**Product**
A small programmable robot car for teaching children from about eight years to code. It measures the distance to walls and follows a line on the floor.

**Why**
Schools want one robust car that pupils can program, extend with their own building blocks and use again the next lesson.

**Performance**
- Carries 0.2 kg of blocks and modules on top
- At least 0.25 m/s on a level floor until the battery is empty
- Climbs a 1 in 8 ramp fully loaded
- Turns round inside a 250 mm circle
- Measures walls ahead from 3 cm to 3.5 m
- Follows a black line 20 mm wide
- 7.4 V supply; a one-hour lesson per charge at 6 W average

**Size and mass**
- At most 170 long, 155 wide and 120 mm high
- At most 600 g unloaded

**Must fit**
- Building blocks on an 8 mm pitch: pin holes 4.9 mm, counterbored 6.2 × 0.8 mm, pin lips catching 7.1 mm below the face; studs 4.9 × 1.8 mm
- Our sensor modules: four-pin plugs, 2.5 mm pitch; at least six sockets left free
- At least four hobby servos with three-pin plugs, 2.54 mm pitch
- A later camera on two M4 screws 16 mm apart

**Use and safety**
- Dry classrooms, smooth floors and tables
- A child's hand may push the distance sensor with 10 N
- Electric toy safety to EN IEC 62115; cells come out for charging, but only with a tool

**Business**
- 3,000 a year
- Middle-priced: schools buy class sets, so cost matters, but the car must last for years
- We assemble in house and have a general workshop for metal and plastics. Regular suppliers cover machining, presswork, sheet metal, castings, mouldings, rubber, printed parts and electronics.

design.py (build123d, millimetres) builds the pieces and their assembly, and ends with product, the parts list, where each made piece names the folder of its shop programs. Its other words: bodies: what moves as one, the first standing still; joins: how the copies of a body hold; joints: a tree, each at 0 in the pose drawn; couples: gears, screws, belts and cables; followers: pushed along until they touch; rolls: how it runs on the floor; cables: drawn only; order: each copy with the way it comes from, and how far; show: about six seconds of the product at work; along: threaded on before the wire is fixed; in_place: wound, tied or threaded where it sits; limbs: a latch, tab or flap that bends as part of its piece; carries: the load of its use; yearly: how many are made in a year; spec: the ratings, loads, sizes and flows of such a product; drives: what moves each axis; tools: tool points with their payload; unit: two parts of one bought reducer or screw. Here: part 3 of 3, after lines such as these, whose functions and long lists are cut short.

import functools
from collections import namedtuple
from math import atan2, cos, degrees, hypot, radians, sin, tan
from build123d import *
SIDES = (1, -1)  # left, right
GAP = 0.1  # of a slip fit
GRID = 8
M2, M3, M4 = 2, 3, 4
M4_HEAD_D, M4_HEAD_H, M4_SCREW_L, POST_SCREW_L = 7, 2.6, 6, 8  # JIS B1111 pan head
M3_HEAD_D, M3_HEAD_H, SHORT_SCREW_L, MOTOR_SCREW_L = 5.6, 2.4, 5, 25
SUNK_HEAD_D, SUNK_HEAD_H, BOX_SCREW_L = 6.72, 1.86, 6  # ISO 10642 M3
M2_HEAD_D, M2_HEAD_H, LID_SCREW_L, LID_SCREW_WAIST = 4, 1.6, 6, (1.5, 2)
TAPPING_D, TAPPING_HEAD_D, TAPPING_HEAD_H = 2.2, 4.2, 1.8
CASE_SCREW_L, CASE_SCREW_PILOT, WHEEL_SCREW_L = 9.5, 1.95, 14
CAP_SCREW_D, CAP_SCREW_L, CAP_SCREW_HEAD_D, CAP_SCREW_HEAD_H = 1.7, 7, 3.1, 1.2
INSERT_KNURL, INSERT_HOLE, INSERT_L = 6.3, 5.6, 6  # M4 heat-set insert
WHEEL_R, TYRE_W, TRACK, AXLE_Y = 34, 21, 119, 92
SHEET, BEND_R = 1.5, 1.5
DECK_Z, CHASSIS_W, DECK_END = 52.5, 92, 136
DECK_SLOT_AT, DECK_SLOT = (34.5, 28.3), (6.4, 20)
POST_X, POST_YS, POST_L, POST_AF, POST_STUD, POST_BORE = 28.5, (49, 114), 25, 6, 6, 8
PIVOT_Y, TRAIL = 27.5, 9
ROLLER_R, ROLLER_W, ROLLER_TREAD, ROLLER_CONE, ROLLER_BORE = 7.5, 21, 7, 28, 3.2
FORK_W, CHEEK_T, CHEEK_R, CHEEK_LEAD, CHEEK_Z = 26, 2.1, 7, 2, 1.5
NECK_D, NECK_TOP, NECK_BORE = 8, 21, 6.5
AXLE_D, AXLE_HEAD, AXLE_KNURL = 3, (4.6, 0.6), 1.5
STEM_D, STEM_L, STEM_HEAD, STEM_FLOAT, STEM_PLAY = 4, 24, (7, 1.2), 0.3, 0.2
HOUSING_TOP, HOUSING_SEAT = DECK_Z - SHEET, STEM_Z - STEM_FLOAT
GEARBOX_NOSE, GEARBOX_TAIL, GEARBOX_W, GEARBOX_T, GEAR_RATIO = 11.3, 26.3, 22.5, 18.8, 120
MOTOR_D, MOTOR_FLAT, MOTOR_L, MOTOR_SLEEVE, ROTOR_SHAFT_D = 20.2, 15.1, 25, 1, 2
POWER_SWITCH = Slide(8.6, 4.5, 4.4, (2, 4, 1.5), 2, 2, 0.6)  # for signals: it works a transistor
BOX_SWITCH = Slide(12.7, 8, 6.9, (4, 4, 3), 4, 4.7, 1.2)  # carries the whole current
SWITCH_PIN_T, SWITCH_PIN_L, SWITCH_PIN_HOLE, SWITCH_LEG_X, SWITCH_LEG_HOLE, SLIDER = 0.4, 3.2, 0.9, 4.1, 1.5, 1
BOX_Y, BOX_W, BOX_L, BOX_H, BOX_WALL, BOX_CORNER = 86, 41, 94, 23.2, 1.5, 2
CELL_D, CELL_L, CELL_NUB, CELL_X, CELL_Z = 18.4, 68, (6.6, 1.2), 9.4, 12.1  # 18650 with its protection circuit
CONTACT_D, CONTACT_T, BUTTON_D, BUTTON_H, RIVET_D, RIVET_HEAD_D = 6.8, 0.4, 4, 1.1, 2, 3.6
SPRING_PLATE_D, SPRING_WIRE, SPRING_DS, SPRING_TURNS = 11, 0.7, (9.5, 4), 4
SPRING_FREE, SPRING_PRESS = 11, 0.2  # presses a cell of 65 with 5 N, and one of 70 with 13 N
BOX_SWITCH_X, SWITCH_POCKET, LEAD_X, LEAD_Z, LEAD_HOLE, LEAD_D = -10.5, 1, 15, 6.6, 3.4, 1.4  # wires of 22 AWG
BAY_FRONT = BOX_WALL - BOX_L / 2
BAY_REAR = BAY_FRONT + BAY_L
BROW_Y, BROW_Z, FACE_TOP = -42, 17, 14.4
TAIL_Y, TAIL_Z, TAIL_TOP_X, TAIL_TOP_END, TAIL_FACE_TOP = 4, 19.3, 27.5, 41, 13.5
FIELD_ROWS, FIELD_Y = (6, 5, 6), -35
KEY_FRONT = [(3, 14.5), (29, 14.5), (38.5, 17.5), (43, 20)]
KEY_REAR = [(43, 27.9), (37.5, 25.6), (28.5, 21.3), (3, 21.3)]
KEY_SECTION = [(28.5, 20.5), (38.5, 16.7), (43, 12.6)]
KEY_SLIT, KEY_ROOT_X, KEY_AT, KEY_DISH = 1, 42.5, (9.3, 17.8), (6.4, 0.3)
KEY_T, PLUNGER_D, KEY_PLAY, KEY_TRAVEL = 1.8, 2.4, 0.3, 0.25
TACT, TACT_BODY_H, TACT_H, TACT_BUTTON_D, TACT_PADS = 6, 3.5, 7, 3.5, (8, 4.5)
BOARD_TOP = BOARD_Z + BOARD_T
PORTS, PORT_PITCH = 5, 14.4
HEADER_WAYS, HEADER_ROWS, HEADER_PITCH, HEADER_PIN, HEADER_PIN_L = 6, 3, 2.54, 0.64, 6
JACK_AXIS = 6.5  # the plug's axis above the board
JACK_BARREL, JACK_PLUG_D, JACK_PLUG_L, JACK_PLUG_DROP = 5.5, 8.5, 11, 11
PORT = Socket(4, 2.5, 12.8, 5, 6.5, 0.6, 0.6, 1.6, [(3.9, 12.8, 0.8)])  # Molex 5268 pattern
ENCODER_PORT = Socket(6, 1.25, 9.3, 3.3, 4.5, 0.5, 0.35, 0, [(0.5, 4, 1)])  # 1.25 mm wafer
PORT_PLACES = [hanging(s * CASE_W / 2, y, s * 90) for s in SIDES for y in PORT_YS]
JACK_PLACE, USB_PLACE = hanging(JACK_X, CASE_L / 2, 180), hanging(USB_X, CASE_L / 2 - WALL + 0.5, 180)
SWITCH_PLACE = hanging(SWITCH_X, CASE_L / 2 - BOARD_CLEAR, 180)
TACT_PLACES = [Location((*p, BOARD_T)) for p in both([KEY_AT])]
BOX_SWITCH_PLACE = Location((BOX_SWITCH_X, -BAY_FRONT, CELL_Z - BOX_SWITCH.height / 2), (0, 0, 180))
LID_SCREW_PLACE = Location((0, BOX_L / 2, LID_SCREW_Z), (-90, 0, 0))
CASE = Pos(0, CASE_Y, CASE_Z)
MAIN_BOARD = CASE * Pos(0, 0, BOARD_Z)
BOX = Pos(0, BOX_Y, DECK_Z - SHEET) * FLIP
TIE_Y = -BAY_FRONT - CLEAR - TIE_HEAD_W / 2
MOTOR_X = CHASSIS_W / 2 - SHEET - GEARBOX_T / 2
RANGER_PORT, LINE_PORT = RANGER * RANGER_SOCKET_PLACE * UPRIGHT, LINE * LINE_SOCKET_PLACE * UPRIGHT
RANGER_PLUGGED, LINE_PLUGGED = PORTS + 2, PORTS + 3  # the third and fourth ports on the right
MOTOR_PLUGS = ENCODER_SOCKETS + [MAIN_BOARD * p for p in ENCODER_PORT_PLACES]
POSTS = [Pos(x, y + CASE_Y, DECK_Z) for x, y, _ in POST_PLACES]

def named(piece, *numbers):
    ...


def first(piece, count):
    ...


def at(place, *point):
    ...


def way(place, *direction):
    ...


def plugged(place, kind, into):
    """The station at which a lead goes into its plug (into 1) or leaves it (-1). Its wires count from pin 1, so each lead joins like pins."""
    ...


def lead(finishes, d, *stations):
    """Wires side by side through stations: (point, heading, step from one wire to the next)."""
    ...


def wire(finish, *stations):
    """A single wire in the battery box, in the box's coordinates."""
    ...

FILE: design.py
def motor_lead(k, s):
    close = (-0.95, 0, 0)
    return lead(["white pvc"] * ENCODER_PORT.ways, 0.9,
                plugged(MOTOR_PLUGS[k + 2], ENCODER_PORT, -1), ((s * 28, 27.5, 84), (s * 0.2, -0.1, -1), (-1.1, 0, 0)),
                ((s * DECK_SLOT_AT[0], 26, DECK_Z + 4), (0, 0, -1), close), ((s * DECK_SLOT_AT[0], 26, DECK_Z - 4), (0, 0, -1), close),
                plugged(MOTOR_PLUGS[k], ENCODER_PORT, 1))


def into_port(index):
    """The loop that a sensor lead makes from under the case into a port on the right."""
    end = plugged(MAIN_BOARD * PORT_PLACES[index], PORT, 1)
    x, y, z = end[0]
    return [((x + 4, y, z - 15), (-1, 0, 0), (0, 1.3, 0)), ((x - 7, y, z - 7), (0, 0, 1), (0, 1.8, 0)), end]


def supply_lead(finish, s, *inside):
    aside, (plug_x, plug_y, plug_z) = s * (LEAD_D + GAP) / 2, at(MAIN_BOARD * JACK_PLACE, 0, -JACK_PLUG_L / 2, JACK_AXIS + JACK_PLUG_DROP)
    x, plug = LEAD_X + aside, (aside - plug_x, plug_y - BOX_Y, DECK_Z - SHEET - plug_z)
    return wire(finish, *inside, ((x, TIE_Y - 2, LEAD_Z), (0, 1, 0)), ((x, BOX_L / 2, LEAD_Z), (0, 1, 0)),
                ((plug[0], DECK_END + 4 - BOX_Y, -1), (0, 0, -1)), (plug, (0, 0, -1)))


LINK_Y, RIVET_Y = BAY_FRONT + CONTACT_T + LEAD_D / 4, BAY_REAR + BOX_WALL + CONTACT_T
_, SWITCH_TAG_Y, SWITCH_TAG_Z = at(BOX_SWITCH_PLACE, 0, BOX_SWITCH.depth + SWITCH_PIN_L - 0.6, (BOX_SWITCH.height + SWITCH_PIN_T) / 2)
GEARMOTOR = "TT DC motor with spur gearbox 1:120 and Hall encoder, 7.4 V, 1.2 A at stall, 100 rpm"
PORT_UNIT, ENCODER_UNIT, MOTOR_UNIT = "wire-to-board socket, 4 pins at 2.5 mm, 3 A", "wire-to-board socket, 6 pins at 1.25 mm, 1.5 A", "wire-to-board socket, 2 pins at 2 mm, 2 A"
HEADER_UNIT, TACT_UNIT = "angled pin header 3 x 6 at 2.54 mm, 3 A", "tactile switch 6 x 6 x 7, surface mount, 2.6 N"
SWITCH_UNIT = "slide switch SPDT, 8.6 x 4.4, 2 mm travel, lever 4, right angle, 12 V 0.1 A"
BOX_UNIT = f"battery holder with lid and switch 2 x 18650, {BOX_L} x {BOX_W} x {BOX_H}, 7.4 V, 3 A, coil springs {SPRING_FREE} long when free, captive lid screw"
CAN_UNIT, JACK_UNIT = "ultrasonic transducer 40 kHz, 16 mm", "DC barrel socket 5.5 x 2.5, for boards, 24 V 5 A"


def made(folder, material, finish, **more):
    return {"folder": folder, "material": material, "finish": finish, **more}


def bought(name, material, finish, grams, **more):
    return {"bought": name, "material": material, "finish": finish, "grams": grams, **more}


def thread(male, d, pitch, z0, z1, place=Location()):
    return {"male": male, "d": d, "pitch": pitch, "from": at(place, 0, 0, z0), "to": at(place, 0, 0, z1)}


def put(names, direction, travel):
    return {"put": names if isinstance(names, list) else [names], "from": list(direction), "travel": travel}


UP, DOWN, AHEAD, BEHIND = (0, 0, 1), (0, 0, -1), (0, -1, 0), (0, 1, 0)
HANDS = list(zip((1, 2), SIDES, ("left", "right")))
MOTOR_PARTS = ("Gearbox", "Output shaft", "Motor", "Motor sleeve", "Rotor", "Encoder", "Encoder socket")
SERVO_PINS = [pin for row in ("ground", "supply", "signal") for pin in first(f"Servo {row} pin", HEADER_WAYS)]
KEY_KNEE_X = KEY_REAR[2][0]  # a key bends about its knee
KEY_SWING = degrees((KEY_PLAY + KEY_TRAVEL) / (KEY_KNEE_X - KEY_AT[0] + PLUNGER_D / 2))

product = {
    "name": "Programmable robot car, base version",
    "yearly": 3000,
    "pieces": {
        "Chassis": made("chassis", "aluminium 5052-H32", "white paint"),
        "Sensor bracket": made("sensor_bracket", "aluminium 5052-H32", "white paint"),
        "Upper shell": made("upper_shell", "PC", "#38383a plastic"),
        "Lower shell": made("lower_shell", "ABS", "#38383a plastic"),
        "Front cap": made("front_cap", "ABS", "#38383a plastic"),
        "Main board": made("main_board", "FR4", "black plastic"),
        "Ranger board": made("ranger_board", "FR4", "black plastic"),
        "Line board": made("line_board", "FR4", "black plastic"),
        "Hub": made("hub", "ABS", "black plastic"),
        "Tyre": made("tyre", "silicone", "black rubber"),
        "Caster fork": made("caster_fork", "PA6-GF30", "black plastic"),
        "Swivel housing": made("swivel_housing", "acetal (POM)", "black plastic"),
        "Caster roller": made("caster_roller", "acetal (POM)", "black plastic"),
        "Battery case": bought(BOX_UNIT, "abs", "black plastic", 18, threads=[thread(False, M2, 0.4, -BOX_WALL, -LID_SCREW_L - 1, LID_SCREW_PLACE)]),
        "Battery lid": bought(BOX_UNIT, "abs", "black plastic", 6),
        "Lid screw": bought(BOX_UNIT, "steel", "nickel", 0.25, threads=[thread(True, M2, 0.4, -LID_SCREW_WAIST[1], -LID_SCREW_L)]),
        "Cell contact": bought(BOX_UNIT, "brass", "nickel", 0.25),
        "Cell spring": bought(BOX_UNIT, "spring steel", "nickel", 0.6, flexible=True),
        "Cell ribbon": bought(BOX_UNIT, "fabric", "red plastic", 0.1),
        "Box switch": bought(BOX_UNIT, "steel", "zinc steel", 1.5),
        "Box switch lever": bought(BOX_UNIT, "pom", "black plastic", 0.1),
        "Gearbox": bought(GEARMOTOR, "abs", "black plastic", 10),
        "Output shaft": bought(GEARMOTOR, "nylon", "white plastic", 0.8),
        "Motor": bought(GEARMOTOR, "steel", "zinc steel", 12),
        "Motor sleeve": bought(GEARMOTOR, "pc", "black plastic", 1.9),
        "Rotor": bought(GEARMOTOR, "steel", "blackened steel", 6),
        "Encoder": bought(GEARMOTOR, "FR4", "black plastic", 0.9),
        "Encoder socket": bought(GEARMOTOR, "nylon", "white plastic", 0.1),
        "Cell": bought("18650 lithium-ion cell 3.7 V 1200 mAh with protection circuit and PTC thermistor", "steel", "#2a56a8 plastic", 35),
        "Port": bought(PORT_UNIT, "nylon", "white plastic", 0.2),
        "Port pins": bought(PORT_UNIT, "brass", "nickel", 0.15),
        "Upright port pins": bought(PORT_UNIT, "brass", "nickel", 0.1),
        "Encoder port": bought(ENCODER_UNIT, "nylon", "white plastic", 0.1),
        "Encoder port pins": bought(ENCODER_UNIT, "brass", "nickel", 0.05),
        "Motor port": bought(MOTOR_UNIT, "nylon", "white plastic", 0.1),
        "Motor port pins": bought(MOTOR_UNIT, "brass", "nickel", 0.05),
        "Servo header": bought(HEADER_UNIT, "pbt", "black plastic", 0.4),
        "Servo ground pin": bought(HEADER_UNIT, "brass", "nickel", 0.05),
        "Servo supply pin": bought(HEADER_UNIT, "brass", "nickel", 0.07),
        "Servo signal pin": bought(HEADER_UNIT, "brass", "nickel", 0.08),
        "Sensor plug": bought("keyed crimp plug, 4 ways at 2.5 mm, 3 A", "nylon", "white plastic", 0.4),
        "Motor plug": bought("keyed crimp plug, 6 ways at 1.25 mm, 1.5 A", "nylon", "white plastic", 0.15),
        "Supply socket": bought(JACK_UNIT, "pbt", "black plastic", 1.23),
        "Supply socket pins": bought(JACK_UNIT, "brass, nickel-plated", "nickel", 0.55),
        "Supply plug": bought("angled DC barrel plug 5.5 x 2.5, 24 V 5 A", "pvc", "black plastic", 2.5),
        "USB socket": bought("USB micro-B socket, through-hole, with four shell legs", "steel", "nickel", 0.5),
        "Power switch": bought(SWITCH_UNIT, "steel", "zinc steel", 0.4),
        "Power switch lever": bought(SWITCH_UNIT, "pom", "black plastic", 0.03),
        "Cable tie": bought("nylon cable tie 2.5 x 100, closed round a two-wire lead", "pa66", "white plastic", 0.1),  # the battery lead's strain relief
        "Key switch": bought(TACT_UNIT, "pa6", "black plastic", 0.25),
        "Key button": bought(TACT_UNIT, "pom", "grey plastic", 0.06),
        "Transducer": bought(CAN_UNIT, "aluminium", "aluminium", 2.3),
        "Transducer mesh": bought(CAN_UNIT, "steel", "black paint", 0.15),
        "Crystal": bought("quartz crystal 16 MHz, HC-49S", "steel", "nickel", 0.5),
        "Probe": bought("reflective infrared sensor ITR20001, 20 mA", "pc", "#303032 plastic", 0.25),
        "Post": bought("hexagon standoff M4 x 25 + 6, male-female, 6 across flats, brass, black nickel plated", "brass", "black paint", 6.3,
                       threads=[thread(True, M4, 0.7, POST_L, POST_L + POST_STUD), thread(False, M4, 0.7, 0, POST_BORE)]),
        "M4 screw": bought("pan head screw JIS B1111 M4 x 6, cross recess", "steel", "nickel", 1.2, threads=[thread(True, M4, 0.7, 0, -M4_SCREW_L)]),
        "Post screw": bought("pan head screw JIS B1111 M4 x 8, cross recess", "steel", "nickel", 1.4, threads=[thread(True, M4, 0.7, 0, -POST_SCREW_L)]),
        "Cap screw": bought("pan head tapping screw 1.7 x 7", "steel", "blackened steel", 0.15, threads=[thread(True, CAP_SCREW_D, -0.64, 0, -CAP_SCREW_L)]),
        "M3 screw": {"bought": f"ISO7045 M3x{SHORT_SCREW_L}"},  # machine screws without a lock nut have a nylon locking patch
        "Box screw": {"bought": f"ISO10642 M3x{BOX_SCREW_L}", "finish": "nickel"},
        "Motor screw": {"bought": f"ISO7045 M3x{MOTOR_SCREW_L}"},
        "Case screw": {"bought": f"TAPPING {TAPPING_D}x{CASE_SCREW_L}"},
        "Wheel screw": {"bought": f"TAPPING {TAPPING_D}x{WHEEL_SCREW_L}", "finish": "nickel"},
        "Lock nut": {"bought": "ISO10511 M3"},
        "Insert": bought(f"heat-set insert M4 x {INSERT_L}, knurl {INSERT_KNURL} for a hole of {INSERT_HOLE}, brass", "brass", "brass", 0.8, threads=[thread(False, M4, 0.7, 0, -INSERT_L)]),
        "Caster axle": bought(f"flat head pin {AXLE_D} x {FORK_W} overall, straight knurl under the head, steel", "steel", "blackened steel", 1.5),
        "Caster stem": bought(f"flat head pin {STEM_D} x {STEM_L}, straight knurl at the tip, hardened steel", "steel", "zinc steel", 2.7),
        "Line spacer": bought("insulating washer 3.2 x 6 x 0.5, nylon", "nylon", "black plastic", 0.01),
    },
    "bodies": {
        "chassis": ["Chassis-1"],
        **{f"{hand} wheel": [f"{piece}-{k}" for piece in ("Hub", "Tyre", "Wheel screw", "Output shaft")] for k, _, hand in HANDS},
        **{f"{hand} rotor": [f"Rotor-{k}"] for k, _, hand in HANDS},
        "caster": ["Caster fork-1", "Caster axle-1", "Caster stem-1"],
        "roller": ["Caster roller-1"],
        "power lever": ["Power switch lever-1"],
        "box lever": ["Box switch lever-1"],
        **{f"{hand} button": [f"Key button-{k}"] for k, _, hand in HANDS},
    },
    "joins": [
        *[[insert, "Lower shell-1" if k < len(POSTS) else "Swivel housing-1", "press"] for k, insert in enumerate(first("Insert", 6))],  # knurled and set hot
        *[[f"Tyre-{k}", f"Hub-{k}", "press"] for k in (1, 2)],  # stretched on, its rib in the rim's groove
        ["Caster axle-1", "Caster fork-1", "press"], ["Caster stem-1", "Caster fork-1", "press"],
        ["Cell ribbon-1", "Battery case-1", "glue"],
        *[[part, "Main board-1", "solder"] for part in [*first("Port pins", 2 * PORTS), *first("Encoder port pins", 2), *first("Motor port pins", 2), *first("Key switch", 2),
                                                        *SERVO_PINS, "Supply socket-1", "USB socket-1", "Power switch-1"]],  # the supply socket by its three tabs
        *[[part, "Ranger board-1", "solder"] for part in [*first("Transducer", 2), "Crystal-1", "Upright port pins-2"]],
        *[[part, "Line board-1", "solder"] for part in [*first("Probe", 4), "Upright port pins-1"]],
        # Plugs go in and out by hand, and their spring contacts hold them
        *[[f"Sensor plug-{k + 1}", f"Port-{port}", "press"] for k, port in enumerate((12, 11, RANGER_PLUGGED + 1, LINE_PLUGGED + 1))],
        *[[f"Motor plug-{k + 1}", socket, "press"] for k, socket in enumerate(first("Encoder socket", 2) + first("Encoder port", 2))],
        ["Supply plug-1", "Supply socket pins-1", "press"],
        *[[f"{port} pins-{k}", f"{port}-{k}", "press"] for port, count in (("Port", 2 * PORTS), ("Encoder port", 2), ("Motor port", 2)) for k in range(1, count + 1)],
        *[[pin, "Servo header-1", "press"] for pin in SERVO_PINS],
        ["Upright port pins-1", "Port-11", "press"], ["Upright port pins-2", "Port-12", "press"],
    ],
    "joints": [
        *[{"name": f"{hand} wheel", "type": "hinge", "on": "chassis", "moves": f"{hand} wheel", "at": [s * TRACK / 2, AXLE_Y, WHEEL_R], "axis": [1, 0, 0]} for _, s, hand in HANDS],
        *[{"name": f"{hand} rotor", "type": "hinge", "on": "chassis", "moves": f"{hand} rotor", "at": [s * MOTOR_X, AXLE_Y - GEARBOX_TAIL - MOTOR_L / 2, WHEEL_R], "axis": [0, s, 0]}
          for _, s, hand in HANDS],
        {"name": "swivel", "type": "hinge", "on": "chassis", "moves": "caster", "at": [0, PIVOT_Y, (NECK_TOP + HOUSING_SEAT) / 2], "axis": [0, 0, 1]},
        {"name": "roller", "type": "hinge", "on": "caster", "moves": "roller", "at": [0, PIVOT_Y - TRAIL, ROLLER_R], "axis": [1, 0, 0]},
        *[{"name": name, "type": "slide", "on": "chassis", "moves": name, "at": at(place, 0, 0, kind.height / 2), "axis": way(place, 1, 0, 0), "range": [0, kind.travel]}
          for name, kind, place in (("power lever", POWER_SWITCH, MAIN_BOARD * SWITCH_PLACE), ("box lever", BOX_SWITCH, BOX * BOX_SWITCH_PLACE))],
        *[{"name": f"{hand} button", "type": "slide", "on": "chassis", "moves": f"{hand} button", "at": at(MAIN_BOARD * TACT_PLACES[k - 1], 0, 0, TACT_H), "axis": [0, 0, -1],
           "range": [0, KEY_TRAVEL]} for k, _, hand in HANDS],
    ],
    "limbs": [{"name": f"{hand} key", "of": "Upper shell-1", "axis": [0, -s, 0], "at": at(CASE, s * KEY_KNEE_X, KEY_AT[1], KEY_SECTION[0][1] - KEY_T / 2), "range": [0, KEY_SWING],
               "box": [[min(s * 2.5, s * KEY_KNEE_X), KEY_FRONT[0][1] - 0.5, BOARD_TOP + TACT_H], [max(s * 2.5, s * KEY_KNEE_X), KEY_REAR[-1][1] + 0.5, TAIL_Z + 2]]}
              for _, s, hand in HANDS],
    "followers": [{"joint": f"{hand} button", "between": [f"Key button-{k}", f"{hand} key"], "toward": -1} for k, _, hand in HANDS],
    "couples": [{"follows": f"{hand} rotor", "drive": f"{hand} wheel", "ratio": GEAR_RATIO, "between": [f"Rotor-{k}", f"Output shaft-{k}"], "unit": True} for k, _, hand in HANDS],
    "drives": [{"joint": f"{hand} wheel", "by": [f"Motor-{k}", f"Rotor-{k}"], "rated": 0.05, "peak": 0.13, "speed": 600} for k, _, hand in HANDS],
    "rolls": {"along": [0, -1, 0], "wheels": [["left wheel", "Tyre-1"], ["right wheel", "Tyre-2"], ["roller", "Caster roller-1"]]},
    "tools": [{"on": "Upper shell-1", "at": at(CASE, 0, FIELD_Y + GRID, BROW_Z), "payload_kg": 0.2}],
    "carries": [{"on": ["Upper shell-1"], "newtons": 2}],

    # Battery: 7.4 V (6 to 8.4), 2 A steady and 3 A peak, from two protected cells in series through the 3 A box switch, 22 AWG wires, barrel plug and a 2 A resettable fuse.
    #   It feeds two branches, which the power switch turns on together; either switch cuts the drives, and USB power reaches neither motors nor servos.
    # Logic branch, 1.2 A at most: 5 V, 1.5 A from its own converter for ports, lamps, ranger and line sensor; from that 3.3 V, 0.5 A for processor and encoders.
    # Drive branch, held to 1.8 A by an electronic fuse, so that an overload slows motors and servos and leaves the processor running:
    #   the four bridges, and a second 5 V converter for the servo header (2.4 A with the wheels at rest: six small servos running, or three starting).
    # Left and right motor: one bridge of the DRV8848 on its side, wires 1 and 6 of its white ribbon; the bridge brakes by shorting.
    #   The bridge chops at 0.8 A, and a 0.35 A resettable fuse cuts off a motor that stays blocked.
    # Encoders: wires 2 to 5 of the same ribbons (3.3 V, A, B, ground) to the processor. The two-pin motor ports hang on the other two bridges and stay free.
    # Ranger and line sensor: black four-wire leads (5 V, ground, SDA, SCL) to the third and fourth ports on the right.
    "cables": [
        *motor_lead(0, 1), *motor_lead(1, -1),
        *lead(["black pvc"] * PORT.ways, 1.1, plugged(RANGER_PORT, PORT, -1), ((-1, 34, 61), (-0.15, 1, 0.25), (0, 0, 1.7)), ((-5, 47, 64), (-0.4, 1, 0.2), (1.5, 0.5, 0)),
              ((-25, 74, 71), (-1, 0.8, 0.2), (0.8, 1, 0)), *into_port(RANGER_PLUGGED)),
        *lead(["black pvc"] * PORT.ways, 1.1, plugged(LINE_PORT, PORT, -1), ((-DECK_SLOT_AT[0], 20.5, DECK_Z - 6), UP, (1.2, 0, 0)), ((-DECK_SLOT_AT[0], 20.5, DECK_Z + 2), UP, (1.2, 0, 0)),
              ((-26, 24, 64), (1, 0.9, 0.2), (0.9, -1, 0)), ((-20, 45, 60), (0, 1, -0.1), (1.3, 0, 0)), ((-21, 80, 60), (-0.2, 1, 0.1), (1.3, 0.2, 0)),
              ((-31, 94, 67), (-1, 0.4, 0.6), (0.5, 1.2, 0)), *into_port(LINE_PLUGGED)),
        *wire("red pvc", ((CELL_X, LINK_Y, CELL_Z - CONTACT_D / 2), (0, 0, -1)), ((0, LINK_Y + 0.5, BOX_WALL + LEAD_D), (-1, 0, 0)),
              ((-CELL_X, LINK_Y, CELL_Z - SPRING_PLATE_D / 2), (0, 0, 1))),
        *wire("red pvc", ((-CELL_X, RIVET_Y, CELL_Z), (-1, 1, 0)), ((BOX_SWITCH_X - BOX_SWITCH.pitch, SWITCH_TAG_Y, SWITCH_TAG_Z), (-1, 0.5, 0))),
        *supply_lead("red pvc", -1, ((BOX_SWITCH_X, SWITCH_TAG_Y, SWITCH_TAG_Z), (0.5, 0, 1)), ((-2, SWITCH_TAG_Y - 0.5, 16), (1, 0, 0)),
                     ((8, SWITCH_TAG_Y + 0.5, 9), (1, 0.2, -0.7))),
        *supply_lead("black pvc", 1, ((CELL_X, RIVET_Y, CELL_Z), (1, 0.6, -0.3))),
    ],
    "order": [
        {"put": ["Chassis-1"]},
        {"group": "caster", "steps": [
            {"put": ["Caster fork-1"]}, put("Caster roller-1", DOWN, 15), put("Caster axle-1", (1, 0, 0), 30),
            put("Swivel housing-1", UP, 15), put("Caster stem-1", UP, 40), put(named("Insert", 5, 6), UP, 10)]},
        put("@caster", DOWN, 45), put("Sensor bracket-1", UP, 20), put(named("Post screw", 5, 6), UP, 45),
        {"group": "main board", "steps": [
            {"put": ["Main board-1"]},
            *[put([f"Port-{k}", f"Port pins-{k}"], DOWN, 10) for k in range(1, 2 * PORTS + 1)],
            *[put([f"{port}-{k}", f"{port} pins-{k}"], DOWN, 10) for port in ("Encoder port", "Motor port") for k in (1, 2)],
            put(["Servo header-1", *SERVO_PINS], DOWN, 10), put(["Supply socket-1", "Supply socket pins-1", "USB socket-1"], DOWN, 10),
            put(["Power switch-1", "Power switch lever-1"], DOWN, 10), *[put([f"Key switch-{k}", f"Key button-{k}"], UP, 10) for k in (1, 2)]]},
        {"group": "controller", "steps": [
            {"put": ["Lower shell-1"]}, put(first("Insert", 4), DOWN, 10), put("@main board", UP, 20), put("Upper shell-1", UP, 25), put(first("Case screw", 4), DOWN, 25),
            put("Front cap-1", AHEAD, 15), put(first("Cap screw", 2), AHEAD, 12), put(first("Post", 4), DOWN, 10)]},
        put("@controller", UP, 50), put(first("Post screw", 4), DOWN, 40),
        *[step for k, s, _ in HANDS for step in (
            {"put": [f"{part}-{k}" for part in MOTOR_PARTS], "path": [[-s * 12, 0, 0], [0, 0, -40]]},
            put(named("Motor screw", 2 * k - 1, 2 * k), (s, 0, 0), 30), put(named("Lock nut", 2 * k - 1, 2 * k), (-s, 0, 0), 8))],
        put(["Battery case-1", *first("Cell contact", 2), *first("Cell spring", 2), "Box switch-1", "Box switch lever-1"], DOWN, 40), put("Cable tie-1", DOWN, 25),
        put(first("Box screw", 4), DOWN, 40), put(first("Cell", 2), DOWN, 30), {"put": ["Cell ribbon-1"], "in_place": "wound"}, put(["Battery lid-1", "Lid screw-1"], BEHIND, BOX_L + 5),
        {"group": "line sensor", "steps": [{"put": ["Line board-1"]}, put(first("Probe", 4), DOWN, 8), put(["Port-11", "Upright port pins-1"], UP, 8), put("Sensor plug-2", UP, 10),
                                           put(first("Line spacer", 2), UP, 5)]},
        put("@line sensor", DOWN, 15), put(first("M3 screw", 2), DOWN, 15),
        {"group": "ranger", "steps": [{"put": ["Ranger board-1"]}, *[put([f"Transducer-{k}", f"Transducer mesh-{k}"], AHEAD, 8) for k in (1, 2)], put("Crystal-1", AHEAD, 8),
                                      put(["Port-12", "Upright port pins-2"], BEHIND, 8)]},
        put("@ranger", AHEAD, 20), put(first("M4 screw", 2), AHEAD, 25),
        *[step for k, s, hand in HANDS for step in (
            {"group": f"{hand} wheel", "steps": [{"put": [f"Hub-{k}"]}, put(f"Tyre-{k}", (-s, 0, 0), 25)]}, put(f"@{hand} wheel", (s, 0, 0), 20), put(f"Wheel screw-{k}", (s, 0, 0), 25))],
        put("Sensor plug-1", BEHIND, 8), put(named("Sensor plug", 3, 4), (-1, 0, 0), 10), put("Supply plug-1", BEHIND, 15),
        {"put": named("Motor plug", 1, 2), "path": [[0, -6, 0], [0, 0, -45]]}, put(named("Motor plug", 3, 4), AHEAD, 60),
    ],
    "show": [
        {"move": {"box lever": BOX_SWITCH.travel}, "seconds": 0.3}, {"light": True, "seconds": 0.3}, {"move": {"left key": KEY_SWING}, "seconds": 0.2}, {"move": {"left key": 0}, "seconds": 0.2},
        {"move": {"roll": -120}, "seconds": 1.2}, {"move": {"swivel": 180, "roll": -90}, "seconds": 0.8}, {"move": {"roll": 250}, "seconds": 2},
        {"move": {"swivel": 360, "roll": 220}, "seconds": 0.8}, {"move": {"roll": 0}, "seconds": 1.4},
    ],
    "spec": {"size": [None, 140, None], "grams": 500, "volts": 7.4, "watts": 6},
}
